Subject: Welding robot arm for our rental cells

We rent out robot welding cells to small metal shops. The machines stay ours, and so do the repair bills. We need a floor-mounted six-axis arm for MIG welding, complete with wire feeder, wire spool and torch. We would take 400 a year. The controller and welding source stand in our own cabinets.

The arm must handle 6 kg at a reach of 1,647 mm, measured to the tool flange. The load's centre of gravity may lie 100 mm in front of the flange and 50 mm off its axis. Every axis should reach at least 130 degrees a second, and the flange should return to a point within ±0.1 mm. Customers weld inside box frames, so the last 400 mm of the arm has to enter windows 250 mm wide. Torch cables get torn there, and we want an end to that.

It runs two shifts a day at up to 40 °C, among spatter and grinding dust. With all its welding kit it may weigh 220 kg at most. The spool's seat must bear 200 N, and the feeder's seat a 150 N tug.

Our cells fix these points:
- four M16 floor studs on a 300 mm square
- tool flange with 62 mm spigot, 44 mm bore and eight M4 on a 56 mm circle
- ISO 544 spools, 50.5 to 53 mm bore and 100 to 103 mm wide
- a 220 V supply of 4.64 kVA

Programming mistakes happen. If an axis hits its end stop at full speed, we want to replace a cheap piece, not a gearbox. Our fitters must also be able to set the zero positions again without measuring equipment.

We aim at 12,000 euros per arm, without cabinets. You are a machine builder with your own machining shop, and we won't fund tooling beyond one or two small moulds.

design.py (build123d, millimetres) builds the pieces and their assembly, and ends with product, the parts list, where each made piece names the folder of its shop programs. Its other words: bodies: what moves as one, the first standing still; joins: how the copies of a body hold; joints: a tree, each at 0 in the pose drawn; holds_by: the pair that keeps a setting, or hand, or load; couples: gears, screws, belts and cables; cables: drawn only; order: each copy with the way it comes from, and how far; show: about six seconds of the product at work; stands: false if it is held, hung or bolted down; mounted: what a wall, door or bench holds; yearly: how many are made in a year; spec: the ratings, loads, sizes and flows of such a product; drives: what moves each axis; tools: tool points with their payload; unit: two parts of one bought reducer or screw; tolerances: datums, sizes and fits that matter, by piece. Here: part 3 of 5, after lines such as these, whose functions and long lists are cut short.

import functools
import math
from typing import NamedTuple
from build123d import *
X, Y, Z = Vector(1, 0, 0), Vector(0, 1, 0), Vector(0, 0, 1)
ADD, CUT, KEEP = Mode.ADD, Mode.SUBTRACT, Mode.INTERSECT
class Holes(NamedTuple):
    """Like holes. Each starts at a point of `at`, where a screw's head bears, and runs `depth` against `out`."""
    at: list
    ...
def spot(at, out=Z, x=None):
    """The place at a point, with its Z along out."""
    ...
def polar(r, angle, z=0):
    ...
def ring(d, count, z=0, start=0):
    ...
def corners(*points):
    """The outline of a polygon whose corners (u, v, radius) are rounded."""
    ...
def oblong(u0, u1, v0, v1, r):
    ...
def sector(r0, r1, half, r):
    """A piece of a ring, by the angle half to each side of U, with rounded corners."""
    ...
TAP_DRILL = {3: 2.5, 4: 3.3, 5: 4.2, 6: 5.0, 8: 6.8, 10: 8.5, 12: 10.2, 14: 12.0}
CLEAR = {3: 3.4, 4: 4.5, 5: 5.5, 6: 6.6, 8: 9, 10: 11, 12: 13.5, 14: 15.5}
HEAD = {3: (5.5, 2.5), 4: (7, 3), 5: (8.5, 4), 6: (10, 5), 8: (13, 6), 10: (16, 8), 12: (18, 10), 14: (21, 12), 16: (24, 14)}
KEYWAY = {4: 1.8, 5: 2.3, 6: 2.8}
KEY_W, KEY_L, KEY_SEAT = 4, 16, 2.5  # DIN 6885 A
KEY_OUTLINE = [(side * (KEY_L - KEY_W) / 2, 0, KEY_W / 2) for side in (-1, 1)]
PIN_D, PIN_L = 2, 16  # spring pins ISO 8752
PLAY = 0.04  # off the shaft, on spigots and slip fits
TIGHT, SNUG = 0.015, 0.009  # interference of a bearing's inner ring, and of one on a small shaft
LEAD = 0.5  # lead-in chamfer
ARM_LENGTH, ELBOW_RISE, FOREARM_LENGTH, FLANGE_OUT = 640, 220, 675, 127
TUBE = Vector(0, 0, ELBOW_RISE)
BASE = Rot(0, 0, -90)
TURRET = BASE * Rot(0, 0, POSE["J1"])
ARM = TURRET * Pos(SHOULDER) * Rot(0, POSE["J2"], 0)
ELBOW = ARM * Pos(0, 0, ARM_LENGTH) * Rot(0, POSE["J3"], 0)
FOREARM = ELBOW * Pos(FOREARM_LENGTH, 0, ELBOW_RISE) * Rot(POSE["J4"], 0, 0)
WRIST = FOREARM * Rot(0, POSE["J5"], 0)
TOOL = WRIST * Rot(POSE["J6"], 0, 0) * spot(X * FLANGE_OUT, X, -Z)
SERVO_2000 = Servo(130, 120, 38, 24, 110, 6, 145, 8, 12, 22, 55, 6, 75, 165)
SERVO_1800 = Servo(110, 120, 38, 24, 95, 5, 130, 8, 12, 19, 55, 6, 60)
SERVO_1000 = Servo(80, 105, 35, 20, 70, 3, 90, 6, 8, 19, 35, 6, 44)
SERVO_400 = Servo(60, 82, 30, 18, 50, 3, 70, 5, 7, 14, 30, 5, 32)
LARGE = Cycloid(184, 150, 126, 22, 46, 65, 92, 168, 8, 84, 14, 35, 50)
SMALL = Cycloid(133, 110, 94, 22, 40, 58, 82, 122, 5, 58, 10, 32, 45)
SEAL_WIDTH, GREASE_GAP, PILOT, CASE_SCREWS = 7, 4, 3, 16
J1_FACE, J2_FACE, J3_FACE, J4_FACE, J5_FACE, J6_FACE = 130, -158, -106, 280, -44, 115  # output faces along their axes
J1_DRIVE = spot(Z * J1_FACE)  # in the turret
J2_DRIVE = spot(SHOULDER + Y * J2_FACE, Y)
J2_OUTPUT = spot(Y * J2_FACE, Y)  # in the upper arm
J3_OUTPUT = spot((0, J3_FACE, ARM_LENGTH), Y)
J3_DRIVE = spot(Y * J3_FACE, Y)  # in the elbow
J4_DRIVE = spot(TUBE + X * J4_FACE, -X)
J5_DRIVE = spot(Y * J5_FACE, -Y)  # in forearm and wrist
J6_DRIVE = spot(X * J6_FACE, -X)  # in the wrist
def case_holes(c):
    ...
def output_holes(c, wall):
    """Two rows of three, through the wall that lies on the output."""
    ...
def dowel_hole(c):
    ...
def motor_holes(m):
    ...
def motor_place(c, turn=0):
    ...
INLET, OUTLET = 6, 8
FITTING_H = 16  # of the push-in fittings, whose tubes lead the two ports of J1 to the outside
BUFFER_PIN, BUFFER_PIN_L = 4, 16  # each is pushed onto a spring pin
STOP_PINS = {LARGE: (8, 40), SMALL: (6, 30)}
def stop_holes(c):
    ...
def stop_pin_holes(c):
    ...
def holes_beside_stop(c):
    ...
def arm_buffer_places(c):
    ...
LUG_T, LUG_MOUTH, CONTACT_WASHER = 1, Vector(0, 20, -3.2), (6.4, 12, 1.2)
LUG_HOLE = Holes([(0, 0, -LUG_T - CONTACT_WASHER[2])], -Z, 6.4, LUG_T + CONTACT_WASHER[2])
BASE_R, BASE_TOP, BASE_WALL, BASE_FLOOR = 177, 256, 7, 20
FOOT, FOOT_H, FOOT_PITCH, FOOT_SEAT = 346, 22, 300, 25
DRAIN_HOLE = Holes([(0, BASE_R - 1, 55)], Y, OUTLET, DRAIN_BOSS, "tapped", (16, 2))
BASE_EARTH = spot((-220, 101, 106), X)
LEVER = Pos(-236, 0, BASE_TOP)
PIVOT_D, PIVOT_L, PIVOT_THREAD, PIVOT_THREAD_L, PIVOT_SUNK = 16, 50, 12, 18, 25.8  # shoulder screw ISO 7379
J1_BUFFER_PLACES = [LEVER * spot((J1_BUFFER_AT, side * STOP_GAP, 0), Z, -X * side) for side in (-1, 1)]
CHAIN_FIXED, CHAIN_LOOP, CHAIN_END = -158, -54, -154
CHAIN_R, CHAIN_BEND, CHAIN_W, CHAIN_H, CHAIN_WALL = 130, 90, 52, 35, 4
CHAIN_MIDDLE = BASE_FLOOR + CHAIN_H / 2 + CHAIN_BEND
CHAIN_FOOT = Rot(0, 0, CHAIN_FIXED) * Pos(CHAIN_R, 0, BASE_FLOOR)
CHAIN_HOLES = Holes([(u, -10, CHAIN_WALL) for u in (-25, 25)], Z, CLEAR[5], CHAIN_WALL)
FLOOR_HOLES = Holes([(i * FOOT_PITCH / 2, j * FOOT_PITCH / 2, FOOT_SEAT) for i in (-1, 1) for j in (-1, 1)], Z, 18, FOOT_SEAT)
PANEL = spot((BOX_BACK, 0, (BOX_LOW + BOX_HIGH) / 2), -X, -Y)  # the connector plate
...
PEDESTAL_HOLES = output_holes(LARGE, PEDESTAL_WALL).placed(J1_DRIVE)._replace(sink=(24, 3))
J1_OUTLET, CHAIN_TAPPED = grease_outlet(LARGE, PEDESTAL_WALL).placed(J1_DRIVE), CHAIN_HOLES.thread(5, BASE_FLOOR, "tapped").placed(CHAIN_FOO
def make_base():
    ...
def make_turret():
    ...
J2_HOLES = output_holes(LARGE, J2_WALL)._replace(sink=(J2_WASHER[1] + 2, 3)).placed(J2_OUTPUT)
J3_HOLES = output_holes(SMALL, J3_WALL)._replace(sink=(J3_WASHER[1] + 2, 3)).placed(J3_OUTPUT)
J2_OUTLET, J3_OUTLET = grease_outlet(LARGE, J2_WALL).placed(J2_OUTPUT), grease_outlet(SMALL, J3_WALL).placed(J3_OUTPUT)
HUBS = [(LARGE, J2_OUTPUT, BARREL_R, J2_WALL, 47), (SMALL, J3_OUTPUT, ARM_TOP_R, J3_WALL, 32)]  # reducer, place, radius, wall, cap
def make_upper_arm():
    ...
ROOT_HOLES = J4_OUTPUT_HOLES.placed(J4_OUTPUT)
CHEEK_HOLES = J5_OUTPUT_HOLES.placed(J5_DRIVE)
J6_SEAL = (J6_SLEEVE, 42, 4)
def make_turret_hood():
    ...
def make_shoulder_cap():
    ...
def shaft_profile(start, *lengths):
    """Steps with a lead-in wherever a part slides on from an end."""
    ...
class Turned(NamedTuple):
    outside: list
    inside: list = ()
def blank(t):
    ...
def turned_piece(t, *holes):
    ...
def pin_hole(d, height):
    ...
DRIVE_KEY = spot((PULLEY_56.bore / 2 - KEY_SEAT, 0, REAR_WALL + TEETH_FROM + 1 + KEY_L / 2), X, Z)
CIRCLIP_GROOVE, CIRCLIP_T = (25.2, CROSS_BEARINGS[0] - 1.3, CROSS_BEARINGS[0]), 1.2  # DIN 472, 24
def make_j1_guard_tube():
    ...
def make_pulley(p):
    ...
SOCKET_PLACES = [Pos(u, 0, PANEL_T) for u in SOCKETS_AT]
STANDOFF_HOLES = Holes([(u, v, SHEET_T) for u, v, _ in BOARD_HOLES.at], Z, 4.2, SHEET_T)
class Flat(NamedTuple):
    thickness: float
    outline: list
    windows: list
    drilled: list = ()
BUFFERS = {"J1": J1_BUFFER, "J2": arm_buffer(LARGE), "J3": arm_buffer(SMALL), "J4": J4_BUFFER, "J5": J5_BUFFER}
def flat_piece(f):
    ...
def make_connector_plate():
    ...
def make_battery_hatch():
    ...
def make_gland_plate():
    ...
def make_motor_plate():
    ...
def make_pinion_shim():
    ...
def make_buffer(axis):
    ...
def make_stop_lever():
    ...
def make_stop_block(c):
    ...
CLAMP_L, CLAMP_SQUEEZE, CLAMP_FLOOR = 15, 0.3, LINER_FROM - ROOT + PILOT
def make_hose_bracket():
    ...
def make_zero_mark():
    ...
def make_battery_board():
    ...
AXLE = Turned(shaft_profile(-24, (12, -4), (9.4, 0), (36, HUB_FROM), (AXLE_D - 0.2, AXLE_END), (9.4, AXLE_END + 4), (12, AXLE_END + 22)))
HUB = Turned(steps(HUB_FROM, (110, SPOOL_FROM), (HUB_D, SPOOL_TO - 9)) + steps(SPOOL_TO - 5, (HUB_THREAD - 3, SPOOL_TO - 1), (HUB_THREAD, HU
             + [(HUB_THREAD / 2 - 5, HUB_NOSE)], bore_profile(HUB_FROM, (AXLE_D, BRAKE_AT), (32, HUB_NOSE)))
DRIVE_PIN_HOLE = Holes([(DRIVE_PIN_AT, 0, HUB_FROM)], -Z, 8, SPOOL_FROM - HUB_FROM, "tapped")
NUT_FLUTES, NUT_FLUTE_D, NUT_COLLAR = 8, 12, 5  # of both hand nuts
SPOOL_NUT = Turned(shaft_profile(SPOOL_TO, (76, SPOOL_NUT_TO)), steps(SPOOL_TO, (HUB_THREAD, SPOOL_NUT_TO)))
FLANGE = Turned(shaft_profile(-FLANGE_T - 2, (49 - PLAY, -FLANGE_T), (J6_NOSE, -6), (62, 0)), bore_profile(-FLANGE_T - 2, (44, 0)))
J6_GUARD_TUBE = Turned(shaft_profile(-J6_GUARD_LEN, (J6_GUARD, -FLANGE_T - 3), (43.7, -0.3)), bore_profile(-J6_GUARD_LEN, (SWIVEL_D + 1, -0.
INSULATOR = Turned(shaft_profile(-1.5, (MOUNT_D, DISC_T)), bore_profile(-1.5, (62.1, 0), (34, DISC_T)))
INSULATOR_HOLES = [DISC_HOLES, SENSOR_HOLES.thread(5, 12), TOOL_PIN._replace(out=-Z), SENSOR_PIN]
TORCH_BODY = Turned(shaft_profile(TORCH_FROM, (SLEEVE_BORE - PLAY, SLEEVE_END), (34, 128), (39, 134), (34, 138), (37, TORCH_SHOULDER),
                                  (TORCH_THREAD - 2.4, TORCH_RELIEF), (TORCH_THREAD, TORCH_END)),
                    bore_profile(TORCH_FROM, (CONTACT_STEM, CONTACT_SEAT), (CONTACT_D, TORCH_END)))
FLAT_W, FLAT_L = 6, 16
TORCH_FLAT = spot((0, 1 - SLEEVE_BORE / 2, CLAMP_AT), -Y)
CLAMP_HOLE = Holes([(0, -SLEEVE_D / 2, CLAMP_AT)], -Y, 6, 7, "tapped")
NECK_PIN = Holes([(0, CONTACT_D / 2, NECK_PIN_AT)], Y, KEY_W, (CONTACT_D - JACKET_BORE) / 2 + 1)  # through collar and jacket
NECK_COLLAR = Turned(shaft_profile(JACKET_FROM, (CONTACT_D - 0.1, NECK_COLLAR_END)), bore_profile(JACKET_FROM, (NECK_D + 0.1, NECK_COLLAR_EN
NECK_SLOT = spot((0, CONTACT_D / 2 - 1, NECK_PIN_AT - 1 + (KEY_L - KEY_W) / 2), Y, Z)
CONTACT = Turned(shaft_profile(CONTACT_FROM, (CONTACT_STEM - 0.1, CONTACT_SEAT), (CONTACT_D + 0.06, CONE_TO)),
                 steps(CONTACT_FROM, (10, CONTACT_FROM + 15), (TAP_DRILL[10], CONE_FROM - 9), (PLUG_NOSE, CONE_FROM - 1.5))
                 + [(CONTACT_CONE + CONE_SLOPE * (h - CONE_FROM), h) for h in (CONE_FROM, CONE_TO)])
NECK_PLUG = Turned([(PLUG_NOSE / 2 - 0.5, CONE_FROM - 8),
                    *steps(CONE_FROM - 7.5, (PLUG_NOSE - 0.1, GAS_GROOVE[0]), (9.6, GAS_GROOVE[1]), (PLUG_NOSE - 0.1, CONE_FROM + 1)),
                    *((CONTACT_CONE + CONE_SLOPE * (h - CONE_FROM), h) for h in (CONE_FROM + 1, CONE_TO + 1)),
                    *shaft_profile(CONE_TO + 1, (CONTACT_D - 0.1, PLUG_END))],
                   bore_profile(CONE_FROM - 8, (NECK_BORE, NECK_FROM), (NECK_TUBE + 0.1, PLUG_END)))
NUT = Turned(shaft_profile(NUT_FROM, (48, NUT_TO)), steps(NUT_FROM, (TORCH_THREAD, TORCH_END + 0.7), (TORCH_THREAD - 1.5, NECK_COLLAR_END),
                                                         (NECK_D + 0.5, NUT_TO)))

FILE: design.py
NUT_THREADS = [(False, TORCH_THREAD, 1.5, NUT_FROM, TORCH_END + 0.7)]
NECK_SOCKET, NECK_THREAD_LEN, HOLDER_D = 6, 14, 15  # the tip holder screws on until the tube's end meets its floor
HOLDER_RELIEF = (NECK_TUBE + 0.2, NECK_SOCKET - 3, NECK_SOCKET)
HOLDER = Turned(shaft_profile(HOLDER_FROM, (HOLDER_D, COLLAR_H), (10.4, COLLAR_H + 2), (12, COLLAR_H + 12), (10, HOLDER_END)),
                steps(HOLDER_FROM, (NECK_TUBE, NECK_SOCKET), (TAP_DRILL[6], HOLDER_END - 10), (6, HOLDER_END)))
HOLDER_THREADS = [(True, 12, 1, COLLAR_H + 12, COLLAR_H + 2), (False, 6, 1, HOLDER_END, HOLDER_END - 10),
                  (False, NECK_TUBE, 1, HOLDER_FROM, NECK_SOCKET - 2)]
HOLDER_FLATS = [spot((0, side * 6.5, COLLAR_H - 5), Y * side) for side in (-1, 1)]  # for a 13 mm spanner
GAS_HOLE = Holes([(5, 0, HOLDER_END - 14)], X, 2.5, 10)
GRIP_RINGS = [length for h in range(39, 52, 4) for length in ((NOZZLE_D, h), (NOZZLE_D - 0.8, h + 2))]
NOZZLE = Turned(steps(NOZZLE_FROM, *GRIP_RINGS, (NOZZLE_D, NOZZLE_END - 12)) + [(NOZZLE_D / 2 - 1, NOZZLE_END)],
                steps(NOZZLE_FROM, (16, NOZZLE_FROM + 15), (15, NOZZLE_END)))
NOZZLE_THREADS = [(False, 16, 1, NOZZLE_FROM, NOZZLE_FROM + 15)]
BUSH_END = NOZZLE_FROM + 12


def make_spool_axle():
    return turned_piece(AXLE)


def make_spool_hub():
    return turned_piece(HUB, DRIVE_PIN_HOLE)


def flutes_of(t):
    """The middles of a hand nut's finger flutes, on their floor."""
    return ring(2 * max(t.outside)[0] + NUT_FLUTE_D - 5, NUT_FLUTES, t.outside[0][1] + NUT_COLLAR)


def hand_nut(t):
    with BuildPart() as nut:
        blank(t)
        for p in flutes_of(t):
            rod(NUT_FLUTE_D, 0, t.outside[-1][1] - p.Z, Pos(p), CUT)
    return nut.part


def make_spool_nut():
    return hand_nut(SPOOL_NUT)


def make_tool_flange():
    with BuildPart() as flange:
        blank(FLANGE)
        cut_notch(J6_NOTCH)
        drill(FLANGE_HOLES, TOOL_HOLES, TOOL_PIN)
    return flange.part


def make_j6_guard_tube():
    return turned_piece(J6_GUARD_TUBE)


def make_insulating_disc():
    return turned_piece(INSULATOR, *INSULATOR_HOLES)


def cut_flat(at):
    block(-FLAT_L / 2, FLAT_L / 2, -FLAT_W / 2, FLAT_W / 2, 0, 2, CUT, at)


def make_torch_body():
    with BuildPart() as body:
        blank(TORCH_BODY)
        for at in (TORCH_KEY, NECK_SLOT):
            pad(KEY_OUTLINE, Z, 0, 6, CUT, at)
        cut_flat(TORCH_FLAT)
    return body.part


def make_contact_socket():
    return turned_piece(CONTACT)


def make_neck_plug():
    return turned_piece(NECK_PLUG)


def make_neck_collar():
    return turned_piece(NECK_COLLAR, NECK_PIN)


def make_neck_nut():
    return hand_nut(NUT)


def swan_neck(outside, inside, start, end, *holes):
    """A tube from a height over the flange, round the bend, to a height over the neck's end."""
    with BuildPart() as neck:
        with BuildSketch(Plane.XY.offset(NECK_BEND_AT)) as tube:
            Circle(outside / 2)
            Circle(inside / 2, mode=CUT)
        extrude(amount=start - NECK_BEND_AT)
        bend = Axis((NECK_R, 0, NECK_BEND_AT), Y)
        revolve(tube.sketch, bend, NECK_ANGLE)
        extrude(tube.sketch.rotate(bend, NECK_ANGLE), NECK_TAIL + end)
        drill(*holes)
    return neck.part


def make_torch_neck():
    return swan_neck(NECK_TUBE, NECK_BORE, NECK_FROM, NECK_SOCKET)


def make_neck_jacket():
    return swan_neck(NECK_D, JACKET_BORE, JACKET_FROM, JACKET_TO, NECK_PIN)


def make_tip_holder():
    with BuildPart() as holder:
        blank(HOLDER)
        rod(*HOLDER_RELIEF, mode=CUT)
        for at in HOLDER_FLATS:
            cut_flat(at)
        drill(GAS_HOLE)
    return holder.part


def make_gas_nozzle():
    return turned_piece(NOZZLE)


# ---- Bought parts, to their catalogue sizes

RUN = 0.1  # between the fixed and the moving part of a unit, on the diameter


def hexagon(flats, start, end, mode=ADD):
    prism([(p.X, p.Y) for p in ring(flats / math.cos(math.pi / 6), 6)], Z, start, end, mode)


@functools.cache
def make_cap_screw(d, length):
    head, key = HEAD[d]
    with BuildPart() as screw:
        round_body([(d / 2 - 0.4, -length), (d / 2, 0.4 - length), (d / 2, 0), (head / 2, 0), (head / 2, 0.9 * d), (0.45 * head, d)])
        hexagon(key, 0.45 * d, d, CUT)
    return screw.part


@functools.cache
def make_set_screw(d, length):
    with BuildPart() as screw:
        round_body([(0.38 * d, -length), (d / 2, 0.12 * d - length), (d / 2, 0)])
        hexagon(d / 2, -0.4 * length, 0, CUT)
    return screw.part


@functools.cache
def make_nut(d, flats, height):
    with BuildPart() as nut:
        hexagon(flats, 0, height)
        rod(d, 0, height, mode=CUT)
    return nut.part


@functools.cache
def make_ring(inside, outside, width):
    with BuildPart() as piece:
        turn([(inside / 2, 0), (outside / 2, 0), (outside / 2, width), (inside / 2, width)])
    return piece.part


@functools.cache
def make_dowel(d, length):
    return turned_piece(Turned(shaft_profile(0, (d, length))))


@functools.cache
def make_spring_pin(d=PIN_D, length=PIN_L):
    """It is 0.3 to 0.5 larger than its hole when free"""
    return turned_piece(Turned(shaft_profile(-length / 2, (d + 0.08, length / 2)), steps(-length / 2, (0.6 * d, length / 2))))


def make_pivot_screw():
    with BuildPart() as screw:
        round_body(shaft_profile(-PIVOT_THREAD_L, (PIVOT_THREAD, 0), (PIVOT_D - PLAY, PIVOT_L), (24, PIVOT_L + 11)))
        hexagon(8, PIVOT_L + 5, PIVOT_L + 11, CUT)
    return screw.part


@functools.cache
def make_grease_nipple():
    with BuildPart() as nipple:
        round_body([(INLET / 2, -5.5), (INLET / 2, 3), (2.3, 5), (2.3, 6), (3.25, 7), (3.25, 8), (2, 10)])
        hexagon(7, 0, 3)
        rod(2, -5.5, 8, mode=CUT)
    return nipple.part


@functools.cache
def make_tube_fitting(d):
    with BuildPart() as fitting:
        round_body(steps(-5, (d, 0), (d + 4, FITTING_H - 3), (d + 2, FITTING_H - 1.5), (d + 4, FITTING_H)))
        hexagon(d / 2, -5, FITTING_H, CUT)
    return fitting.part


def make_v_ring():
    r = V_RING_D / 2
    with BuildPart() as seal:
        turn([(r, V_RING_W), (r, 2), (r + V_RING_H - 1, -0.2), (r + V_RING_H, -0.2), (r + V_RING_H, 0.6), (r + 2, 3), (r + V_RING_H, 3.4), (r + V_RING_H, V_RING_W)])
    return seal.part


def chain_place(angle, turned=0):
    """On the chain's middle line, and so far round its loop. Z runs along the chain, X points away from J1 and Y out of the loop."""
    on = polar(CHAIN_BEND, turned - 90)
    return Rot(0, 0, angle + math.degrees(on.X / CHAIN_R)) * spot((CHAIN_R, 0, CHAIN_MIDDLE + on.Y), Y) * Rot(turned, 0, 0)


def chain_places(count):
    """From the fixed to the moving end, in so many steps on each run and on the loop."""
    return [*(chain_place(CHAIN_FIXED + (CHAIN_LOOP - CHAIN_FIXED) * k / count) for k in range(count)),
            *(chain_place(CHAIN_LOOP, 180 * k / count) for k in range(count)),
            *(chain_place(CHAIN_LOOP + (CHAIN_END - CHAIN_LOOP) * k / count, 180) for k in range(count + 1))]


def make_cable_chain():
    """Its links are drawn as one, as they lie with J1 at 0"""
    with BuildPart() as chain:
        for wall, mode in ((0, ADD), (CHAIN_WALL, CUT)):
            u, v = CHAIN_W / 2 - wall, CHAIN_H / 2 - wall
            loft([at * polygon([(-u, -v), (u, -v), (u, v), (-u, v)]) for at in chain_places(12)], ruled=True, mode=mode)
        block(-30, 30, -18, 2, 0, CHAIN_WALL, at=CHAIN_FOOT)
        drill(CHAIN_HOLES.placed(CHAIN_FOOT))
    return chain.part


def make_chain_bracket():
    with BuildPart() as bracket:
        pad([(r, 0, 7) for r in DRIVER_AT], Z, 2 * CHAIN_MIDDLE - BASE_FLOOR - DISC_LOW + RUN, 0)
        drill(DRIVER_HOLES.thread(5, 12))
    return bracket.part


@functools.cache
def make_hose_saddle():
    """Its two halves are drawn as one"""
    with BuildPart() as saddle:
        pad(corners((-SADDLE_W / 2, 0, 1), (SADDLE_W / 2, 0, 1), (SADDLE_W / 2, SADDLE_H, 14), (-SADDLE_W / 2, SADDLE_H, 14)), Y, -SADDLE_T / 2, SADDLE_T / 2)
        pad([(0, SADDLE_H / 2, HOSE / 2)], Y, -SADDLE_T / 2, SADDLE_T / 2, CUT)
        drill(TIE_HOLES.thread(5, 16))
    return saddle.part


@functools.cache
def make_key():
    return flat_piece(Flat(KEY_W, KEY_OUTLINE, []))


def make_circlip():
    with BuildPart() as clip:
        pad(sector(10, CIRCLIP_GROOVE[0] / 2, 160, 0.5), Z, 0, CIRCLIP_T)
    return clip.part


def make_j4_circlip():
    with BuildPart() as clip:
        pad(sector(J4_CLIP_GROOVE / 2, J4_CLIP_GROOVE / 2 + J4_CLIP_W, 174, 1), Z, 0, J4_CLIP_T)
        drill(Holes([polar((J4_CLIP_GROOVE + J4_CLIP_W) / 2, side * 168) for side in (-1, 1)], -Z, 3, J4_CLIP_T))  # for the pliers
    return clip.part


@functools.cache
def make_diamond_pin(d):
    """A round shank, and a head that slips in and is relieved toward the pilot: it only clocks a reducer's output"""
    with BuildPart() as pin:
        round_body([(d / 2 - LEAD, -d), ((d - PLAY) / 2, LEAD - d), ((d - PLAY) / 2, 1)])
        prism([(0.7 * d, 0), (0, 0.4 * d), (-0.7 * d, 0), (0, -0.4 * d)], Z, -d, 1, KEEP)
        round_body([(d / 2, 1), (d / 2, d - LEAD), (d / 2 - LEAD, d)])
    return pin.part


@functools.cache
def make_o_ring(inside, cord):
    with BuildPart() as piece:
        Torus((inside + cord) / 2, cord / 2)
    return piece.part


@functools.cache
def make_lip_seal(shaft, seat, width):
    with BuildPart() as seal:
        turn([(shaft / 2, 0), (shaft / 2 + 1.2, 0), (shaft / 2 + 1.6, width - 1.5), (seat / 2 - 1.2, width - 1.5), (seat / 2 - 1.2, 0), (seat / 2, 0),
              (seat / 2, width), (shaft / 2 + 0.6, width), (shaft / 2, 1)])
    return seal.part


def make_end_cap(d, width=SEAL_WIDTH):
    return turned_piece(Turned(shaft_profile(0, (d, width)), steps(2, (d - 4, width))))


@functools.cache
def make_bearing_ring(sizes, outer, flanged=False):
    """The inner ring with its row of balls as a band, or the outer ring with its race."""
    inside, outside, width = sizes
    land, race = inside + 0.35 * (outside - inside), inside + 0.7 * (outside - inside)
    with BuildPart() as piece:
        if outer:
            rod(outside, 0, width)
            if flanged:
                rod(BEARING_FLANGE, width - BEARING_FLANGE_T, width)
            round_body(steps(0, (race - 1, 0.3 * width - 0.02), (race + 0.04, 0.7 * width + 0.02), (race - 1, width)), mode=CUT)
        else:
            round_body(steps(0, (land, 0.3 * width), (race, 0.7 * width), (land, width)))
            rod(inside, 0, width, mode=CUT)
    return piece.part


def servo_case(m, start, end):
    """The square case, with its corners cut away for the screws."""
    half, notch = m.frame / 2, m.circle / 2 * math.sqrt(0.5) - HEAD[m.screw][0] / 2 - 1
    quarter = [Vector(half, notch), Vector(notch + 3, notch), Vector(notch, notch + 3), Vector(notch, half)]
    prism([(p.X, p.Y) for angle in range(0, 360, 90) for p in (q.rotate(Axis.Z, angle) for q in quarter)], Z, start, end)


def rotor_profile(m, gap=0):
    return steps(-m.stator - m.brake - 8 - gap, (10 + gap, 15 - m.stator - gap), (m.rotor + 10 * gap, gap - 15), (m.shaft + gap, m.shaft_len))


def shaft_end_hole(m):
    return Holes([(0, 0, m.shaft_len)], Z, 6, 14, "blind")


def plug_mouth(m):
    """Where the loom leaves the motor's keyed plug, and which way. The large motors have an angled plug."""
    back = -m.stator - m.brake
    return (Vector(m.frame / 2 + 9, 0, back), Z) if m.frame > 60 else (Vector(m.frame / 2, 0, back - m.encoder / 2), X)


@functools.cache
def make_stator(m):
    with BuildPart() as stator:
        servo_case(m, -m.stator, -m.flange)
        pad(oblong(-m.frame / 2, m.frame / 2, -m.frame / 2, m.frame / 2, m.screw), Z, -m.flange, 0)
        if m.diagonal:
            rod(m.diagonal, -m.stator, 0, mode=KEEP)
        rod(m.spigot - PLAY, 0, m.spigot_h)
        round_body(rotor_profile(m, RUN), mode=CUT)
        drill(motor_holes(m))
    return stator.part


@functools.cache
def make_rotor(m):
    with BuildPart() as rotor:
        round_body(rotor_profile(m))
        block(-m.key / 2, m.key / 2, 0, m.shaft / 2 + KEYWAY[m.key] - 0.3, 11, m.shaft_len - 2)
        if m.frame > 60:
            drill(shaft_end_hole(m))
    return rotor.part


@functools.cache
def make_brake(m):
    with BuildPart() as brake:
        servo_case(m, -m.stator - m.brake, -m.stator)
        round_body(rotor_profile(m, RUN), mode=CUT)
    return brake.part


@functools.cache
def make_encoder(m):
    back = -m.stator - m.brake
    with BuildPart() as encoder:
        round_body([(0.35 * m.frame - 3, back - m.encoder), (0.35 * m.frame, back - m.encoder + 3), (0.35 * m.frame, back)])
        block(0, m.frame / 2 + (17 if m.frame > 60 else 0), -9, 9, back - m.encoder + 3, back)
        round_body(rotor_profile(m, RUN), mode=CUT)
    return encoder.part


def carrier_profile(c, gap=0):
    """The output, with the band of its main bearings."""
    return steps(0, (c.output - PLAY + gap, 10 - gap / 2), (c.output + 8 + gap, c.length - 8 + gap / 2), (c.output - PLAY + gap, c.length))


def carrier_holes(c):
    return output_holes(c, 0).thread(c.output_screw, 2 * c.output_screw)


@functools.cache
def make_cycloid_case(c):
    with BuildPart() as case:
        round_body(steps(6, (c.body, c.flange_from), (c.flange, c.seat), (c.body - PLAY, c.seat + 8), (c.body - 3.2, c.seat + 10.7), (c.body - PLAY, c.length)))
        round_body(carrier_profile(c, RUN), mode=CUT)
        drill(case_holes(c), stop_pin_holes(c).thread(STOP_PINS[c][0], c.seat - c.flange_from, "plain"))
    return case.part


@functools.cache
def make_cycloid_output(c):
    with BuildPart() as output:
        round_body(carrier_profile(c))
        rod(c.pinion + 2, 4, c.length, mode=CUT)
        rod(TAP_DRILL[OUTLET], 0, c.output, spot(Z * 14, -Y), CUT)  # the grease's way through the carrier
        rod(TAP_DRILL[OUTLET] - 1, 0, 14, Pos(polar(c.output_circle / 2, -90)), CUT)
        drill(carrier_holes(c), dowel_hole(c)._replace(out=-Z))
    return output.part


def pinion_screw_hole(m):
    return Holes([(0, 0, m.shaft_len + 23)], Z, CLEAR[6], 23)


@functools.cache
def make_input_pinion(c, m):
    """Heights count from the motor's face."""
    with BuildPart() as pinion:
        round_body(shaft_profile(8, (c.pinion, m.shaft_len + 6), (20, m.shaft_len + 23)))
        rod(m.shaft + 0.02, 0, m.shaft_len, mode=CUT)
        block(-m.key / 2, m.key / 2, 0, m.shaft / 2 + KEYWAY[m.key], 0, m.shaft_len, CUT)
        drill(pinion_screw_hole(m))
    return pinion.part


def wave_ring(d, length, gap=0):
    """A strain wave unit's output, with the band of its crossed roller bearing."""
    return steps(0, (d - PLAY + gap, length - 7 - gap / 2), (d + 4 + gap, length - 2 + gap / 2), (d - PLAY + gap, length + gap))


J4_TAPPED, J4_INPUT_TAPPED = J4_OUTPUT_HOLES.thread(6, 16), J4_INPUT_HOLES.thread(4, 10)
J5_TAPPED, J6_TAPPED = J5_OUTPUT_HOLES.thread(5, 10), FLANGE_HOLES.thread(4, 14, "tapped").placed(spot(-Z * FLANGE_T, -Z).inverse())


def make_j4_case():
    outside = steps(5, (J4_FLANGE, J4_FACE - ELBOW_FRONT), (J4_BODY - PLAY, 62))
    return turned_piece(Turned(outside, wave_ring(J4_RING, 22, RUN) + steps(22 + RUN, (100 + RUN, 50 + RUN), (86 + RUN, 62))), J4_CASE_HOLES, J4_STOP_HOLE)


def make_j4_output():
    return turned_piece(Turned(wave_ring(J4_RING, 22), steps(0, (J4_BORE, 22))), J4_TAPPED)


def make_j4_generator():
    return turned_piece(Turned(steps(23, (100, 50), (86, J4_LENGTH)), steps(23, (J4_BORE, J4_LENGTH - 3), (62, J4_LENGTH))), J4_INPUT_TAPPED)


def make_j5_case():
    inside = wave_ring(J5_RING, 14, RUN) + steps(14 + RUN, (48 + RUN, 28 + RUN), (16 + RUN, 34))
    return turned_piece(Turned(steps(4, (J5_BODY - PLAY, FORK_SEAT + J5_FACE), (J5_FLANGE, 34)), inside), J5_CASE_HOLES)


def make_j5_generator():
    face, p = FORK_SEAT + J5_FACE, PULLEY_32
    with BuildPart() as generator:
        round_body(steps(14.2, (48, 28), (16, face + TEETH_FROM - RIM_T), (p.bore, face + HUB_END - 1)))
        block(-p.key / 2, p.key / 2, 0, p.bore / 2 + KEYWAY[p.key] - 0.3, face + TEETH_FROM, face + HUB_END - 3)
    return generator.part


def make_j6_case():
    outside = steps(1, (J6_NOSE, 13), (J6_FLANGE, J6_FACE - WRIST_FRONT), (J6_BODY - PLAY, 30))
    with BuildPart() as case:
        blank(Turned(outside, wave_ring(J6_RING, 14, RUN) + steps(14 + RUN, (62 + RUN, 26 + RUN), (38 + RUN, 30))))
        cut_notch(J6_DRIVE.inverse() * spot(X * FLANGE_OUT, X, -Z) * J6_NOTCH)
        drill(J6_CASE_HOLES)
    return case.part


def make_j6_output():
    return turned_piece(Turned(wave_ring(J6_RING, 14), steps(0, (49, 3), (J6_OUTPUT_BORE, 14))), J6_TAPPED)


def make_j6_generator():
    end = J6_FACE - GEAR_FLOOR + J6_SEAL[2] + 1
    outside = steps(14.2, (62, 26), (38, J6_FACE - GEAR_TO), (J6_SLEEVE + 3 * TIGHT, J6_FACE - GEAR_FROM), (J6_SLEEVE, end))
    return turned_piece(Turned(outside, steps(14.2, (J6_BORE, end))))


def make_bevel_gear():
    """A mitre gear, with the apex of its pitch cone at the origin."""
    pitch = MODULE * BEVEL_TEETH / 2
    root, toe = (pitch - 1.25 * MODULE * math.sqrt(0.5), pitch + 1.25 * MODULE * math.sqrt(0.5)), BEVEL_TOE / pitch
    flank = [(-1.5, 0.9), (-0.6, 0.88), (0, 0.74), (0.5, 0.56), (1, 0.32)]
    with BuildPart() as gear:
        round_body([(root[0] * toe, root[1] * toe), root, (PIN_L / 2, pitch + 2), (PIN_L / 2, BEVEL_BACK)])
        tooth = loft([spot(Vector(pitch, 0, pitch) * size, (X + Z).normalized())
                      * polygon([(h * size, side * w * size) for side in (-1, 1) for h, w in flank[::-side]])
                      for size in (toe + 0.01, 0.99)], mode=Mode.PRIVATE)
        with PolarLocations(0, BEVEL_TEETH):
            add(tooth)
        rod(BEVEL_BORE, 0, BEVEL_BACK, mode=CUT)
        drill(pin_hole(PIN_L, BEVEL_PIN_AT))
    return gear.part

def make_belt(driven, driver, centres):
    """The belt round a pulley at the origin and one on X. Its teeth are drawn on the free runs"""
    wheels = [(0, 0, driven.tip), (centres, 0, driver.tip)]
    first, second = spans(wheels)
    with BuildPart() as belt:
        with BuildSketch(Plane.XY.offset(TEETH_FROM + 1)):
            add(section(wheels, Z, 0, -BELT_BACK))
            add(section(wheels, Z, 0), mode=CUT)
            for a, b in ((first[2], second[0]), (second[2], first[0])):
                with Locations(*[a + (b - a).normalized() * s for s in range(16, int((b - a).length) - 15, BELT_PITCH)]):
                    Circle(1.5)
        extrude(amount=BELT_W)
    return belt.part


def socket_mouth(length):
    """One large corner keys the plug."""
    v = length / 2 - 4
    return corners((-14, -v, 2), (14, -v, 2), (14, v, 9), (-14, v, 2))


def make_socket(length, holes):
    with BuildPart() as socket:
        pad(oblong(-21.5, 21.5, -length / 2 - 15.5, length / 2 + 15.5, 4), Z, 0, holes.depth)
        pad(oblong(-SOCKET_W / 2, SOCKET_W / 2, -length / 2, length / 2, 3), Z, -SOCKET_DEPTH, SOCKET_TOP, inset=0.5)
        pad(socket_mouth(length), Z, SOCKET_FLOOR, SOCKET_TOP, CUT)
        drill(holes)
    return socket.part


def make_elbow_plug():
    with BuildPart() as plug:
        pad(socket_mouth(JUNCTION_H), Z, SOCKET_FLOOR + 0.5, SOCKET_TOP, inset=RUN)
        pad(oblong(-21.5, 21.5, -JUNCTION_PLUG_L / 2, JUNCTION_PLUG_L / 2, 4), Z, SOCKET_TOP, JUNCTION_PLUG_TOP)
    return plug.part


STUD_LEN = 52


def make_floor_stud():
    """A foundation stud, as far as it stands out of the floor."""
    return turned_piece(Turned([(8, 0), (8, STUD_LEN - 1.5), (6.5, STUD_LEN)]))


INSERT_FIT = 0.08  # a rubber insert is 1 larger when free


def make_loom_clamp():
    return flat_piece(Flat(CLAMP_L, [(0, 0, (GUARD_BORE + INSERT_FIT) / 2)], [[(p.X, p.Y, d / 2)] for p, _, d in LOOMS.values()]))


def make_chain_loom_clamp():
    """It fills the chain's first link."""
    u, v = (CHAIN_W + INSERT_FIT) / 2 - CHAIN_WALL, (CHAIN_H + INSERT_FIT) / 2 - CHAIN_WALL
    ends = chain_places(12)[:2]
    with BuildPart() as clamp:
        loft([at * polygon([(-u, -v), (u, -v), (u, v), (-u, v)]) for at in ends])
        for _, lane, d in LOOMS.values():
            revolve(chain_place(CHAIN_FIXED - 1) * section([(*lane, d / 2)], Z, 0), Axis.Z, 15, mode=CUT)
    return clamp.part


def make_elbow_loom_clamp():
    return flat_piece(Flat(12, [(0, 0, (LOOM_HOLES.d + INSERT_FIT) / 2)], [[(0, side * WRIST_LOOM / 2, WRIST_LOOM / 2) for side in (-1, 1)]]))


def make_feeder_cable_clamp():
    return make_ring(FEEDER_CABLE, LOOM_HOLES.d + INSERT_FIT, 12)


def make_earth_lug():
    with BuildPart() as lug:
        pad([(0, 0, 6), (0, 12, 2.5)], Z, -LUG_T, 0)
        rod(6, -10, 0, spot(LUG_MOUTH, Y))
        drill(LUG_HOLE)
    return lug.part


def make_grommet(hole, cable_d):
    lip = hole.d + min(6, hole.d // 6)
    return turned_piece(Turned(steps(-hole.depth - 2, (lip, -hole.depth), (hole.d, 0), (hole.d + 6, 2)), steps(-hole.depth - 2, (cable_d, 2))))


GLAND_LEN, GLAND_BORE, HOSE_MOUTH = 46, 27, 56


def make_hose_gland():
    with BuildPart() as gland:
        round_body(shaft_profile(-12, (GLAND_THREAD, 0), (44, 34), (36, GLAND_LEN)))
        hexagon(46, 0, 12)
        rod(GLAND_BORE, -12, GLAND_LEN, mode=CUT)
    return gland.part


def make_gland_cap():
    """Its mouth is a trumpet."""
    inside = [*steps(GLAND_LEN, (HOSE, GLAND_LEN + 3)), (HOSE / 2 + 1, HOSE_MOUTH - 3), (HOSE / 2 + 3, HOSE_MOUTH)]
    return turned_piece(Turned(shaft_profile(GLAND_LEN, (40, HOSE_MOUTH)), inside))


FEEDER_SECTION = [(FEEDER_RIGHT, FEEDER_LOW), (FEEDER_LEFT, FEEDER_LOW), (FEEDER_LEFT, FEEDER_TOP - 20), (FEEDER_LEFT - 20, FEEDER_TOP),
                  (FEEDER_RIGHT + 26, FEEDER_TOP), (FEEDER_RIGHT, FEEDER_TOP - 22)]
FEEDER_DOOR = [(FEEDER_SPLIT, FEEDER_TOP), (FEEDER_SPLIT, ELBOW_RISE + 28), (FEEDER_LEFT - 2, ELBOW_RISE + 28), (FEEDER_LEFT - 2, FEEDER_LOW + 20),
               (FEEDER_LEFT, FEEDER_LOW + 20), (FEEDER_LEFT, FEEDER_TOP)]
FEEDER_TAPPED = Holes([(x, y, FEEDER_LOW) for x, y, _ in FEET_HOLES.at], -Z, 6, 10, "tapped")
FEEDER_HEADS = [*(spot((FEEDER_FRONT, y, 256), X) for y in (-102, -32)),
                 *(spot((x, FEEDER_RIGHT, z), -Y) for x, z in ((-278, 120), (-73, 120), (-130, 217)))]  # the heads of its case screws
ROLLER = [(15, 0), (15, 7.4), (14.2, 8), (15, 8.6), (15, 12), (5, 12), (5, 16)]
ROLLERS_AT = [(FEEDER_DRIVE + x, -8, ELBOW_RISE + side * 15.5) for x in (-25, 25) for side in (-1, 1)]


def feeder_housing(door):
    with BuildPart() as housing:
        prism(FEEDER_SECTION, X, FEEDER_BACK, FEEDER_FRONT)
        offset(amount=-2, kind=Kind.INTERSECTION, mode=CUT)
        prism(FEEDER_DOOR, X, FEEDER_BACK, FEEDER_FRONT, KEEP if door else CUT)
    return housing.part


def make_feeder_door():
    return feeder_housing(True)


def make_feeder_case():
    with BuildPart() as case:
        add(feeder_housing(False))
        for x in (-258, -180, -100):
            for z in (136, 158, 244, 266):
                taper([(x - 23, z, 5), (x + 23, z, 5)], Y, [(FEEDER_RIGHT, 0), (FEEDER_RIGHT - 4, 2.5)])  # louvre
                block(x - 22, x + 22, FEEDER_RIGHT - 2, FEEDER_RIGHT + 2, z - 5, z, CUT)
        for x in (FEEDER_BACK + 42, FEEDER_FRONT - 42):  # hinges of the door
            pad(oblong(x - 20, x + 20, FEEDER_SPLIT - 13, FEEDER_SPLIT + 13, 3), Z, FEEDER_TOP, FEEDER_TOP + 4)
            rod(11, -20, 20, spot((x, FEEDER_SPLIT, FEEDER_TOP + 6), X))
        for at in FEEDER_HEADS:
            round_body([(4.5, 0), (4.5, 1), (2.5, 3)], at)
        for x, y, z in FEEDER_TAPPED.at:
            rod(16, z, z + FEEDER_TAPPED.depth, Pos(x, y, 0))
        block(EURO_WALL + 0.5, EURO_WALL + 3, -26, 26, FEEDER_LOW, ELBOW_RISE + 26)
        rod(EURO_THREAD, EURO_WALL + 3, EURO_END, spot(TUBE, X))  # Euro torch socket
        pad([(0, ELBOW_RISE + z, TORCH_CABLE / 2 + 4) for z in (0, 30)], X, FEEDER_FRONT - 3, FEEDER_FRONT, CUT)  # the torch cable drops into this slot
        rod(16, FEEDER_BACK - 14, FEEDER_BACK, spot(TUBE, X))  # wire inlet
        rod(28, FEEDER_BACK - 12, FEEDER_BACK, spot((0, 10, FEEDER_LOW + 36), X))  # welding current socket
        drill(FEEDER_TAPPED)
    return case.part


def make_feeder_gearmotor():
    with BuildPart() as motor:
        round_body(steps(FEEDER_RIGHT + 2, (120, -85), (80, -24)), spot((FEEDER_DRIVE, 0, ELBOW_RISE - 16), Y))
        block(FEEDER_DRIVE - 60, FEEDER_DRIVE + 60, -24, -8, ELBOW_RISE - 60, ELBOW_RISE + 40)
        for p in ROLLERS_AT[1:]:
            round_body(ROLLER, spot(p, Y))
        round_body(roller_shaft(RUN), spot(ROLLERS_AT[0], Y), CUT)
    return motor.part


def roller_shaft(gap=0):
    return steps(-30 - gap, (20 + gap, gap - 20), (10 + gap, 0.5))


def make_feeder_drive_roll():
    return turned_piece(Turned(roller_shaft() + [(r, height + 0.5) for r, height in ROLLER]))


def make_torch_plug():
    """A Euro plug with its hand nut; heights count from the socket's face."""
    return turned_piece(Turned(shaft_profile(-14, (46, 10), (36, 34)) + [(TORCH_CABLE / 2 + 2, EURO_PLUG_LEN)], steps(-14, (EURO_THREAD, 0))))


def make_gas_nipple():
    with BuildPart() as nipple:
        round_body(steps(0, (12, 26), (9, 62)))
        hexagon(17, 26, 48)
    return nipple.part


def make_feeder_insulator():
    height = FEEDER_LOW - FEEDER_SEAT - BRACKET_T
    return turned_piece(Turned(steps(0, (25, height), (6, height + 8)), steps(0, (6, 10))))


def make_spool():
    r = SPOOL_D / 2
    half = [(SPOOL_BORE / 2, 0), (38, 0), (38, 3), (SPOOL_BORE / 2 + 3, 3), (SPOOL_BORE / 2 + 3, 30), (68, 30), (68, 0), (71, 0), (71, 4), (r - 3, 4),
            (r - 3, 0), (r, 0), (r, 6.5), (84, 6.5)]
    with BuildPart() as spool:
        turn(half + [(u, SPOOL_W - v) for u, v in half[::-1]])
        with BuildSketch(Plane.XY, Plane.XY.offset(SPOOL_W - 4)):
            with PolarLocations((69 + r - 1) / 2, 36):
                Rectangle(r - 70, 2.5)
        extrude(amount=4)
        rod(16, 0, SPOOL_W, Pos(DRIVE_PIN_AT, 0, 0))
        rod(10, 0, SPOOL_W, Pos(DRIVE_PIN_AT, 0, 0), CUT)
    return spool.part


def make_conduit_coupling():
    with BuildPart() as coupling:
        round_body([(3, -26), (5, -22), (5, 0), (8, 0), (8, 30), (5, 70)])
        hexagon(17, 0, 8)
        rod(3, -26, 70, mode=CUT)
    return coupling.part


def make_coupling_bush():
    return turned_piece(Turned(steps(0.5 - MAST_T / 2, (BUSH_D, 0), (22, BUSH_T)), steps(0.5 - MAST_T / 2, (10.2, BUSH_T))))


def make_crash_sensor():
    with BuildPart() as sensor:
        round_body(shaft_profile(DISC_T - 3, (34 - 0.1, DISC_T), (MOUNT_D, SENSOR_FLANGE), (50, SENSOR_FLANGE + 8), (45, SENSOR_END), (SLEEVE_D, SLEEVE_END)))
        block(-11, 11, 18, 30, SENSOR_END - 24, SENSOR_END)  # switch box
        bore(SLEEVE_BORE, SLEEVE_END, DISC_T - 3)
        block(-KEY_W / 2, KEY_W / 2, 0, SLEEVE_BORE / 2 + KEYWAY[KEY_W], TORCH_FROM, SLEEVE_END, CUT)
        rod(LEAD_WINDOW, 0, SLEEVE_D, LEAD_OUT, CUT)
        drill(SENSOR_HOLES, CLAMP_HOLE, SENSOR_PIN._replace(out=-Z))
    return sensor.part


def swivel_spindle(gap=0):
    return steps(SWIVEL_FROM + 16 - gap, (18 + gap, SWIVEL_SEAM - 6 + gap), (14 + gap, SWIVEL_SEAM + RUN))


def make_swivel_housing():
    return turned_piece(Turned(shaft_profile(SWIVEL_FROM, (SWIVEL_D, SWIVEL_SEAM)), steps(SWIVEL_FROM, (NECK_BORE, SWIVEL_FROM + 16 - RUN)) + swivel_spindle(RUN)))


def make_torch_terminal():
    """The half of the rotary coupling that turns with the torch."""
    with BuildPart() as terminal:
        round_body(swivel_spindle() + shaft_profile(SWIVEL_SEAM + RUN, (SWIVEL_D, STUD_FROM - 4), (CONTACT_STEM, STUD_FROM), (10, CONTACT_FROM + 12)))
        hexagon(19, STUD_FROM - 4, STUD_FROM)
        rod(NECK_BORE, SWIVEL_FROM, CONTACT_FROM + 12, mode=CUT)
        rod(LEAD_SOCKET, LEAD_FLOOR, SWIVEL_D, LEAD_OUT, CUT)
    return terminal.part


def make_sensor_plug():
    return turned_piece(Turned(shaft_profile(LEAD_FLOOR + 1, (LEAD_SOCKET, SWIVEL_D / 2), (LEAD_PLUG, LEAD_END))))


def make_neck_sleeve():
    return swan_neck(JACKET_BORE - 0.4, NECK_TUBE, PLUG_END, HOLDER_FROM)


def make_nozzle_insulator():
    """It covers the tip holder, and laps over the neck's jacket."""
    start = JACKET_TO - 5
    return turned_piece(Turned(steps(start, (NOZZLE_D + 1, 0), (NOZZLE_D - 1, COLLAR_H), (NOZZLE_D, NOZZLE_FROM), (16, BUSH_END)),
                               steps(start, (NECK_D + 0.2, JACKET_TO + 1), (HOLDER_D + 0.2, COLLAR_H), (12, BUSH_END))))


def make_insulator_shell():
    return turned_piece(Turned(steps(0, (NOZZLE_D + 1, COLLAR_H)), steps(0, (NOZZLE_D - 1, COLLAR_H))), Holes([(0, -NOZZLE_D / 2 - 1, COLLAR_H / 2)], -Y, 5, 4))


def make_contact_tip():
    return turned_piece(Turned([(3, -8), (3, 0), (4, 0), (4, 24), (2.5, 32)], steps(-8, (1.3, 32))))


# ---- Places of the parts that others sit on

J1_CASE, J2_CASE, J3_CASE, J4_CASE = TURRET * J1_DRIVE, TURRET * J2_DRIVE, ELBOW * J3_DRIVE, ELBOW * J4_DRIVE
J1_CARRIER, J2_CARRIER, J3_CARRIER = BASE * J1_DRIVE, ARM * J2_OUTPUT, ARM * J3_OUTPUT
CARRIERS = [(LARGE, J1_CARRIER), (LARGE, J2_CARRIER), (SMALL, J3_CARRIER)]
FEET = [BASE * Pos(p) for p in FLOOR_HOLES.at]
M1, M2, M3 = J1_CASE * motor_place(LARGE, 180), J2_CASE * motor_place(LARGE, 180), J3_CASE * motor_place(SMALL)
M4, M5, M6 = ELBOW * J4_MOTOR, FOREARM * J5_MOTOR * Rot(0, 0, -90), FOREARM * J6_MOTOR * Rot(0, 0, -90)
PINION_PHASE = 180 / BEVEL_TEETH
WHEEL_PHASE = (180 - PINION_PHASE * PINION_TEETH) / WHEEL_TEETH
CROSS_AXIS, PINION_AXIS = WRIST * CROSS, WRIST * PINION * Rot(0, 0, PINION_PHASE)
PULLEYS = [(PULLEY_42, M4), (PULLEY_56, ELBOW * J4_PULLEY), (PULLEY_24, M5), (PULLEY_32, FOREARM * J5_PULLEY), (PULLEY_24, M6),
           (PULLEY_CROSS, CROSS_AXIS * Pos(0, 0, FORK_SEAT))]
BEVELS = [CROSS_AXIS * Pos(0, 0, GEAR_OFFSET), PINION_AXIS]
CROSS_PINS_AT = [at * spot(Z * height, X) for at, height in zip([*BEVELS, PULLEYS[-1][1]], (BEVEL_PIN_AT, BEVEL_PIN_AT, SET_SCREW_AT))]
KEYS = [J4_CASE * DRIVE_KEY, TOOL * TORCH_KEY]
BUFFERS_AT = {"J1": [BASE * at for at in J1_BUFFER_PLACES], "J2": [J2_CASE * at for at in arm_buffer_places(LARGE)],
              "J3": [J3_CASE * at for at in arm_buffer_places(SMALL)], "J4": [FOREARM * at for at in J4_BUFFER_PLACES],
              "J5": [WRIST * at for at in J5_BUFFER_PLACES]}
SHAFT_BEARINGS = [*(CROSS_AXIS * Pos(0, 0, h) for h in CROSS_BEARINGS), *(PINION_AXIS * Pos(0, 0, h) for h in PINION_BEARINGS)]
PLATES = [ELBOW * J4_MOTOR, FOREARM * J5_MOTOR, FOREARM * J6_MOTOR]
MARKS = [TURRET * TURRET_MARK, ARM * ARM_MARK, *(ELBOW * at for at in ELBOW_MARKS), FOREARM * FOREARM_MARK]
GLANDS = [TURRET * GLAND_PLATE * Pos(0, 0, SHEET_T), ELBOW * ELBOW_GLAND]
SOCKETS = [BASE * PANEL * at for at in SOCKET_PLACES]
EARTH = BASE * PANEL * Pos(EARTH_HOLE.at[0])
EARTH_STACK = [EARTH * Pos(0, 0, PANEL_T + k * (1.6 + 5.2)) for k in (0, 1)]  # washer and nut; the outer pair takes the cell's earth lead
LUGS = [EARTH, ELBOW * ELBOW_EARTH, BASE * BASE_EARTH, ARM * ARM_EARTH]
NIPPLES = [TURRET * spot(J1_INLET.at[0], Y), TURRET * J2_INLET, ELBOW * J3_INLET]
INLET_FITTINGS = [TURRET * spot(J1_INLET.thread(INLET, 0).at[0], -Y), TURRET * spot(J1_PORT.at[0])]
DRAIN_FITTINGS = [BASE * spot(J1_OUTLET.at[0], -Z), BASE * spot(DRAIN_HOLE.thread(OUTLET, 0).at[0], -Y)]
STRAP = ARM * HOSE_BOSSES[1]
SADDLES = [ARM * HOSE_BOSSES[0], STRAP * UPPER_SADDLE]
FLIP = Rot(180, 0, 0)
BUSHES = [TURRET * GUIDE, TURRET * GUIDE * Pos(0, 0, -MAST_T) * FLIP]
J5_RUN, J6_RUN = Vector(J5_MOTOR_X, 0, WRIST_MOTOR_Z), Vector(J6_MOTOR_X, 0, WRIST_MOTOR_Z)
J4_RUN = J4_MOTOR.position - J4_PULLEY.position


class Screws(NamedTuple):
    """Socket cap screws ISO 4762, 12.9: their holes, and (body, place) of each copy of the pattern.

    All but the earth screws are set with medium thread lock, which also seals the grease plugs.
    """
    d: float
    length: float
    holes: Holes
    patterns: list


SCREWS = {
    "Panel screw": Screws(4, 10, PANEL_HOLES, [("base", BASE * PANEL)]),
    "Socket screw": Screws(4, 8, SOCKET_HOLES, [("base", at) for at in SOCKETS]),
    "Earth screw": Screws(6, 25, LUG_HOLE, [("base", EARTH)]),
    "Bond screw": Screws(6, 12, LUG_HOLE, list(zip(("base", "upper arm"), LUGS[2:]))),
    "Chain screw": Screws(5, 16, CHAIN_HOLES, [("base", BASE * CHAIN_FOOT)]),
    "Chain bracket screw": Screws(5, 20, DRIVER_HOLES, [("turret", TURRET * CHAIN_DRIVER)]),
    "Hatch screw": Screws(4, 8, HATCH_HOLES, [("base", BASE * PANEL * HATCH)]),
    "Board screw": Screws(3, 6, BOARD_HOLES, [("base", BASE * BOARD)]),
    "J1 output screw": Screws(14, 40, PEDESTAL_HOLES, [("base", BASE)]),
    "J1 case screw": Screws(8, 40, case_holes(LARGE), [("turret", J1_CASE)]),
    "J1 motor screw": Screws(8, 25, motor_holes(SERVO_1800), [("turret", M1)]),
    "J2 output screw": Screws(14, 40, J2_HOLES, [("upper arm", ARM * Pos(0, -J2_WASHER[2], 0))]),
    "J2 case screw": Screws(8, 40, holes_beside_stop(LARGE), [("turret", J2_CASE)]),
    "J2 stop screw": Screws(8, 60, stop_holes(LARGE), [("turret", J2_CASE)]),
    "J2 motor screw": Screws(8, 25, motor_holes(SERVO_2000), [("turret", M2)]),
    "J3 output screw": Screws(10, 30, J3_HOLES, [("upper arm", ARM * Pos(0, -J3_WASHER[2], 0))]),
    "J3 case screw": Screws(5, 30, holes_beside_stop(SMALL), [("elbow", J3_CASE)]),
    "J3 stop screw": Screws(5, 50, stop_holes(SMALL), [("elbow", J3_CASE)]),
    "J3 motor screw": Screws(6, 20, motor_holes(SERVO_1000), [("elbow", M3)]),
    "J1 pinion screw": Screws(6, 35, pinion_screw_hole(SERVO_1800), [("J1 rotor", M1)]),
    "J2 pinion screw": Screws(6, 35, pinion_screw_hole(SERVO_2000), [("J2 rotor", M2)]),
    "J3 pinion screw": Screws(6, 35, pinion_screw_hole(SERVO_1000), [("J3 rotor", M3)]),
    "J1 grease plug": Screws(OUTLET, 10, DRAIN_HOLE, [("base", BASE)]),
    "J2 grease plug": Screws(OUTLET, 10, J2_OUTLET, [("upper arm", ARM)]),
    "J3 grease plug": Screws(OUTLET, 10, J3_OUTLET, [("upper arm", ARM)]),
    "Hood screw": Screws(4, 16, TURRET_HOOD.holes, [("turret", TURRET)]),
    "Shoulder cap screw": Screws(4, 16, SHOULDER_CAP.holes, [("turret", TURRET)]),
    "Gland plate screw": Screws(4, 10, GLAND_HOLES, [("turret", TURRET * GLAND_PLATE)]),
    "Lifting hole screw": Screws(10, 16, LIFT_HOLES._replace(at=LIFT_HOLES.at + REAR_LIFT_HOLES.at), [("turret", TURRET)]),
    "Mast screw": Screws(6, 16, MAST_HOLES, [("turret", TURRET)]),
    "Spool drive pin": Screws(8, 25, DRIVE_PIN_HOLE, [("spool", TURRET * SPOOL)]),
    "Tie screw": Screws(5, 25, TIE_HOLES, [("upper arm", SADDLES[0])]),
    "Hose bracket screw": Screws(5, 16, TIE_HOLES, [("upper arm", STRAP)]),
    "Saddle screw": Screws(5, 16, SADDLE_HOLES, [("upper arm", SADDLES[1])]),
    "Mark screw": Screws(4, 16, MARK_HOLES, list(zip(("turret", "upper arm", "elbow", "elbow", "forearm"), MARKS))),
    "J4 case screw": Screws(5, 20, J4_CASE_HOLES, [("elbow", J4_CASE)]),
    "J4 output screw": Screws(6, 25, ROOT_HOLES, [("forearm", FOREARM)]),
    "Drive tube screw": Screws(4, 12, J4_INPUT_HOLES, [("J4 input", J4_CASE)]),
    "Small motor screw": Screws(5, 12, motor_holes(SERVO_400), [("elbow", M4), ("forearm", M5), ("forearm", M6)]),
    "Motor plate screw": Screws(4, 14, PLATE_HOLES.placed(Pos(0, 0, PLATE_WASHER[2])), list(zip(("elbow", "forearm", "forearm"), PLATES))),
    "Loom guide screw": Screws(4, 12, SHIELD_HOLES, [("elbow", ELBOW)]),
    "Elbow cover screw": Screws(4, 16, ELBOW_COVER.holes, [("elbow", ELBOW)]),
    "Elbow socket screw": Screws(4, 10, JUNCTION_HOLES, [("elbow", ELBOW * JUNCTION)]),
    "Elbow earth screw": Screws(6, 12, LUG_HOLE, [("elbow", LUGS[1])]),
    "Elbow cap screw": Screws(4, 16, ELBOW_CAP.holes, [("elbow", ELBOW)]),
    "Belt cover screw": Screws(4, 16, REAR_COVER.holes, [("elbow", ELBOW)]),
    "Bracket screw": Screws(8, 20, BRACKET_HOLES, [("elbow", ELBOW)]),
    "Feeder screw": Screws(6, 16, FEET_HOLES, [("elbow", ELBOW)]),
    "J5 case screw": Screws(4, 12, J5_CASE_HOLES, [("forearm", FOREARM * J5_DRIVE)]),
    "J5 output screw": Screws(5, 20, CHEEK_HOLES, [("wrist", WRIST)]),
    "Seat screw": Screws(4, 16, SEAT_HOLES, [("forearm", FOREARM * CROSS)]),
    "Right cover screw": Screws(4, 16, RIGHT_COVER.holes, [("forearm", FOREARM)]),

    "Left cover screw": Screws(4, 16, LEFT_COVER.holes, [("forearm", FOREARM)]),
    "Retainer screw": Screws(4, 12, RETAINER_HOLES, [("wrist", WRIST * RETAINER)]),
    "J6 case screw": Screws(4, 25, J6_CASE_HOLES, [("wrist", WRIST * J6_DRIVE)]),
    "Flange screw": Screws(4, 16, FLANGE_HOLES, [("flange", TOOL)]),
    "Disc screw": Screws(4, 20, DISC_HOLES, [("flange", TOOL)]),
    "Sensor screw": Screws(5, 20, SENSOR_HOLES, [("flange", TOOL)]),
}


def screws(name):
    s = SCREWS[name]
    return [at * spot(p, s.holes.out) * make_cap_screw(s.d, s.length) for _, at in s.patterns for p in s.holes.at]


def up(height):
    return Pos(0, 0, height)


def pulley_set_screw(p, at):
    seat = p.bore / 2 - (PLAY / 2 if p is PULLEY_56 else 0)
    return at * spot((seat + 6, 0, SET_SCREW_AT), X) * make_set_screw(4, 6)


if __name__ == "__main__":
    motor_pulley, motor_plate, bevel_gear, zero_mark = make_pulley(PULLEY_24), make_motor_plate(), make_bevel_gear(), make_zero_mark()
    hose_gland, gland_cap, feeder_insulator, coupling_bush = make_hose_gland(), make_gland_cap(), make_feeder_insulator(), make_coupling_bush()
    floor_stud, pinion_shim, earth_lug = make_floor_stud(), make_pinion_shim(), make_earth_lug()
    assembly = Compound(children=[
        BASE * make_base(),  # Base-1
        *[at * up(-FOOT_SEAT) * floor_stud for at in FEET],  # Floor stud
        *[at * make_ring(17, 30, 3) for at in FEET],  # Floor washer
        *[at * up(3) * make_nut(16, 24, 14.8) for at in FEET],  # Floor nut
        BASE * PANEL * make_connector_plate(),  # Connector plate-1
        SOCKETS[0] * make_socket(SOCKET_H, SOCKET_HOLES),  # Panel socket-1
        SOCKETS[1] * make_socket(SOCKET_H, SOCKET_HOLES),  # Signal socket-1
        *[at * earth_lug for at in LUGS],  # Earth lug
        *[at * Pos(LUG_HOLE.at[0]) * make_ring(*CONTACT_WASHER) for at in LUGS],  # Contact washer
        *[at * make_ring(6.4, 12, 1.6) for at in EARTH_STACK],  # Earth washer
        *[at * up(1.6) * make_nut(6, 10, 5.2) for at in EARTH_STACK],  # Earth nut
        BASE * PANEL * HATCH * make_battery_hatch(),  # Battery hatch-1
        *[BASE * PANEL * HATCH * spot(p, -Z) * make_ring(3, STANDOFF_HOLES.d, BOARD_LIFT) for p in STANDOFF_HOLES.at],  # Standoff
        BASE * BOARD * make_battery_board(),  # Battery board-1
        *[at * Pos(dowel_hole(c).at[0]) * make_diamond_pin(dowel_hole(c).d) for c, at in CARRIERS],  # Output dowel
        J1_CARRIER * make_cycloid_output(LARGE),  # J1 reducer output-1
        J1_CASE * make_cycloid_case(LARGE),  # J1 reducer case-1
        M1 * make_input_pinion(LARGE, SERVO_1800),  # J1 input pinion-1
        TURRET * make_turret(),  # Turret-1
        TURRET * Pos(GUARD_AT, 0, DISC_LOW) * make_j1_guard_tube(),  # J1 guard tube-1
        TURRET * Pos(GUARD_AT, 0, DISC_TOP - CLAMP_L) * make_loom_clamp(),  # Loom clamp-1
        BASE * make_cable_chain(),  # Cable chain-1
        TURRET * CHAIN_DRIVER * make_chain_bracket(),  # Chain bracket-1
        BASE * make_chain_loom_clamp(),  # Chain loom clamp-1
        TURRET * up(BASE_TOP) * make_v_ring(),  # V-ring-1
        BASE * LEVER * make_stop_lever(),  # Stop lever-1
        BASE * LEVER * up(-PIVOT_SUNK) * make_pivot_screw(),  # Pivot screw-1
        *[at * make_buffer("J1") for at in BUFFERS_AT["J1"]],  # J1 buffer
        *[at * make_buffer("J2") for at in BUFFERS_AT["J2"]],  # J2 buffer
        *[at * make_buffer("J3") for at in BUFFERS_AT["J3"]],  # J3 buffer
        *[at * make_buffer("J4") for at in BUFFERS_AT["J4"]],  # J4 buffer
        *[at * make_buffer("J5") for at in BUFFERS_AT["J5"]],  # J5 buffer
        *[at * b.pin * make_spring_pin(BUFFER_PIN, BUFFER_PIN_L) for axis, b in BUFFERS.items() for at in BUFFERS_AT[axis]],  # Buffer pin
        *[at * make_grease_nipple() for at in NIPPLES],  # Grease nipple
        *[at * make_tube_fitting(INLET) for at in INLET_FITTINGS],  # Inlet fitting
        *[at * make_tube_fitting(OUTLET) for at in DRAIN_FITTINGS],  # Drain fitting
        *[at * up(LARGE.seat + 9.35) * make_o_ring(146.5, 2) for at in (J1_CASE, J2_CASE)],  # Large O-ring
        *[at * up(LARGE.length + GREASE_GAP) * make_lip_seal(LARGE.pinion, LARGE.seal, SEAL_WIDTH) for at in (J1_CASE, J2_CASE)],  # Large lip seal
        M1 * make_stator(SERVO_1800),  # Main motor stator-1
        M1 * make_rotor(SERVO_1800),  # Main motor rotor-1
        M1 * make_brake(SERVO_1800),  # Main motor brake-1
        M1 * make_encoder(SERVO_1800),  # Main motor encoder-1
        TURRET * make_turret_hood(),  # Turret hood-1
        TURRET * make_shoulder_cap(),  # Shoulder cap-1
        TURRET * GLAND_PLATE * make_gland_plate(),  # Gland plate-1
        *[at * hose_gland for at in GLANDS],  # Hose gland
        *[at * gland_cap for at in GLANDS],  # Gland cap
        *[at * up(-wall - 6) * make_nut(GLAND_THREAD, 38, 6) for at, wall in zip(GLANDS, (SHEET_T, COVER_WALL))],  # Gland lock nut
        J2_CASE * make_cycloid_case(LARGE),  # J2 reducer case-1
        J2_CARRIER * make_cycloid_output(LARGE),  # J2 reducer output-1
        M2 * make_input_pinion(LARGE, SERVO_2000),  # J2 input pinion-1
        M2 * make_stator(SERVO_2000),  # J2 motor stator-1
        M2 * make_rotor(SERVO_2000),  # J2 motor rotor-1
        M2 * make_brake(SERVO_2000),  # J2 motor brake-1
        M2 * make_encoder(SERVO_2000),  # J2 motor encoder-1
        J2_CASE * make_stop_block(LARGE),  # J2 stop block-1
        *[J2_CASE * Pos(p.X, p.Y, LARGE.flange_from) * make_spring_pin(*STOP_PINS[LARGE]) for p in stop_pin_holes(LARGE).at],  # J2 stop pin
        ARM * make_upper_arm(),  # Upper arm-1
        *[at * make_hose_saddle() for at in SADDLES],  # Hose saddle
        STRAP * make_hose_bracket(),  # Hose bracket-1
        *[ARM * spot(p, -Y) * make_ring(*J2_WASHER) for p in J2_HOLES.at],  # J2 washer
        *[ARM * spot(p, -Y) * make_ring(*J3_WASHER) for p in J3_HOLES.at],  # J3 washer
        J2_CARRIER * up(-J2_WALL - 2) * make_end_cap(HUBS[0][-1]),  # J2 end cap-1
        J3_CARRIER * up(-J3_WALL - 2) * make_end_cap(HUBS[1][-1]),  # J3 end cap-1
        J3_CARRIER * make_cycloid_output(SMALL),  # J3 reducer output-1
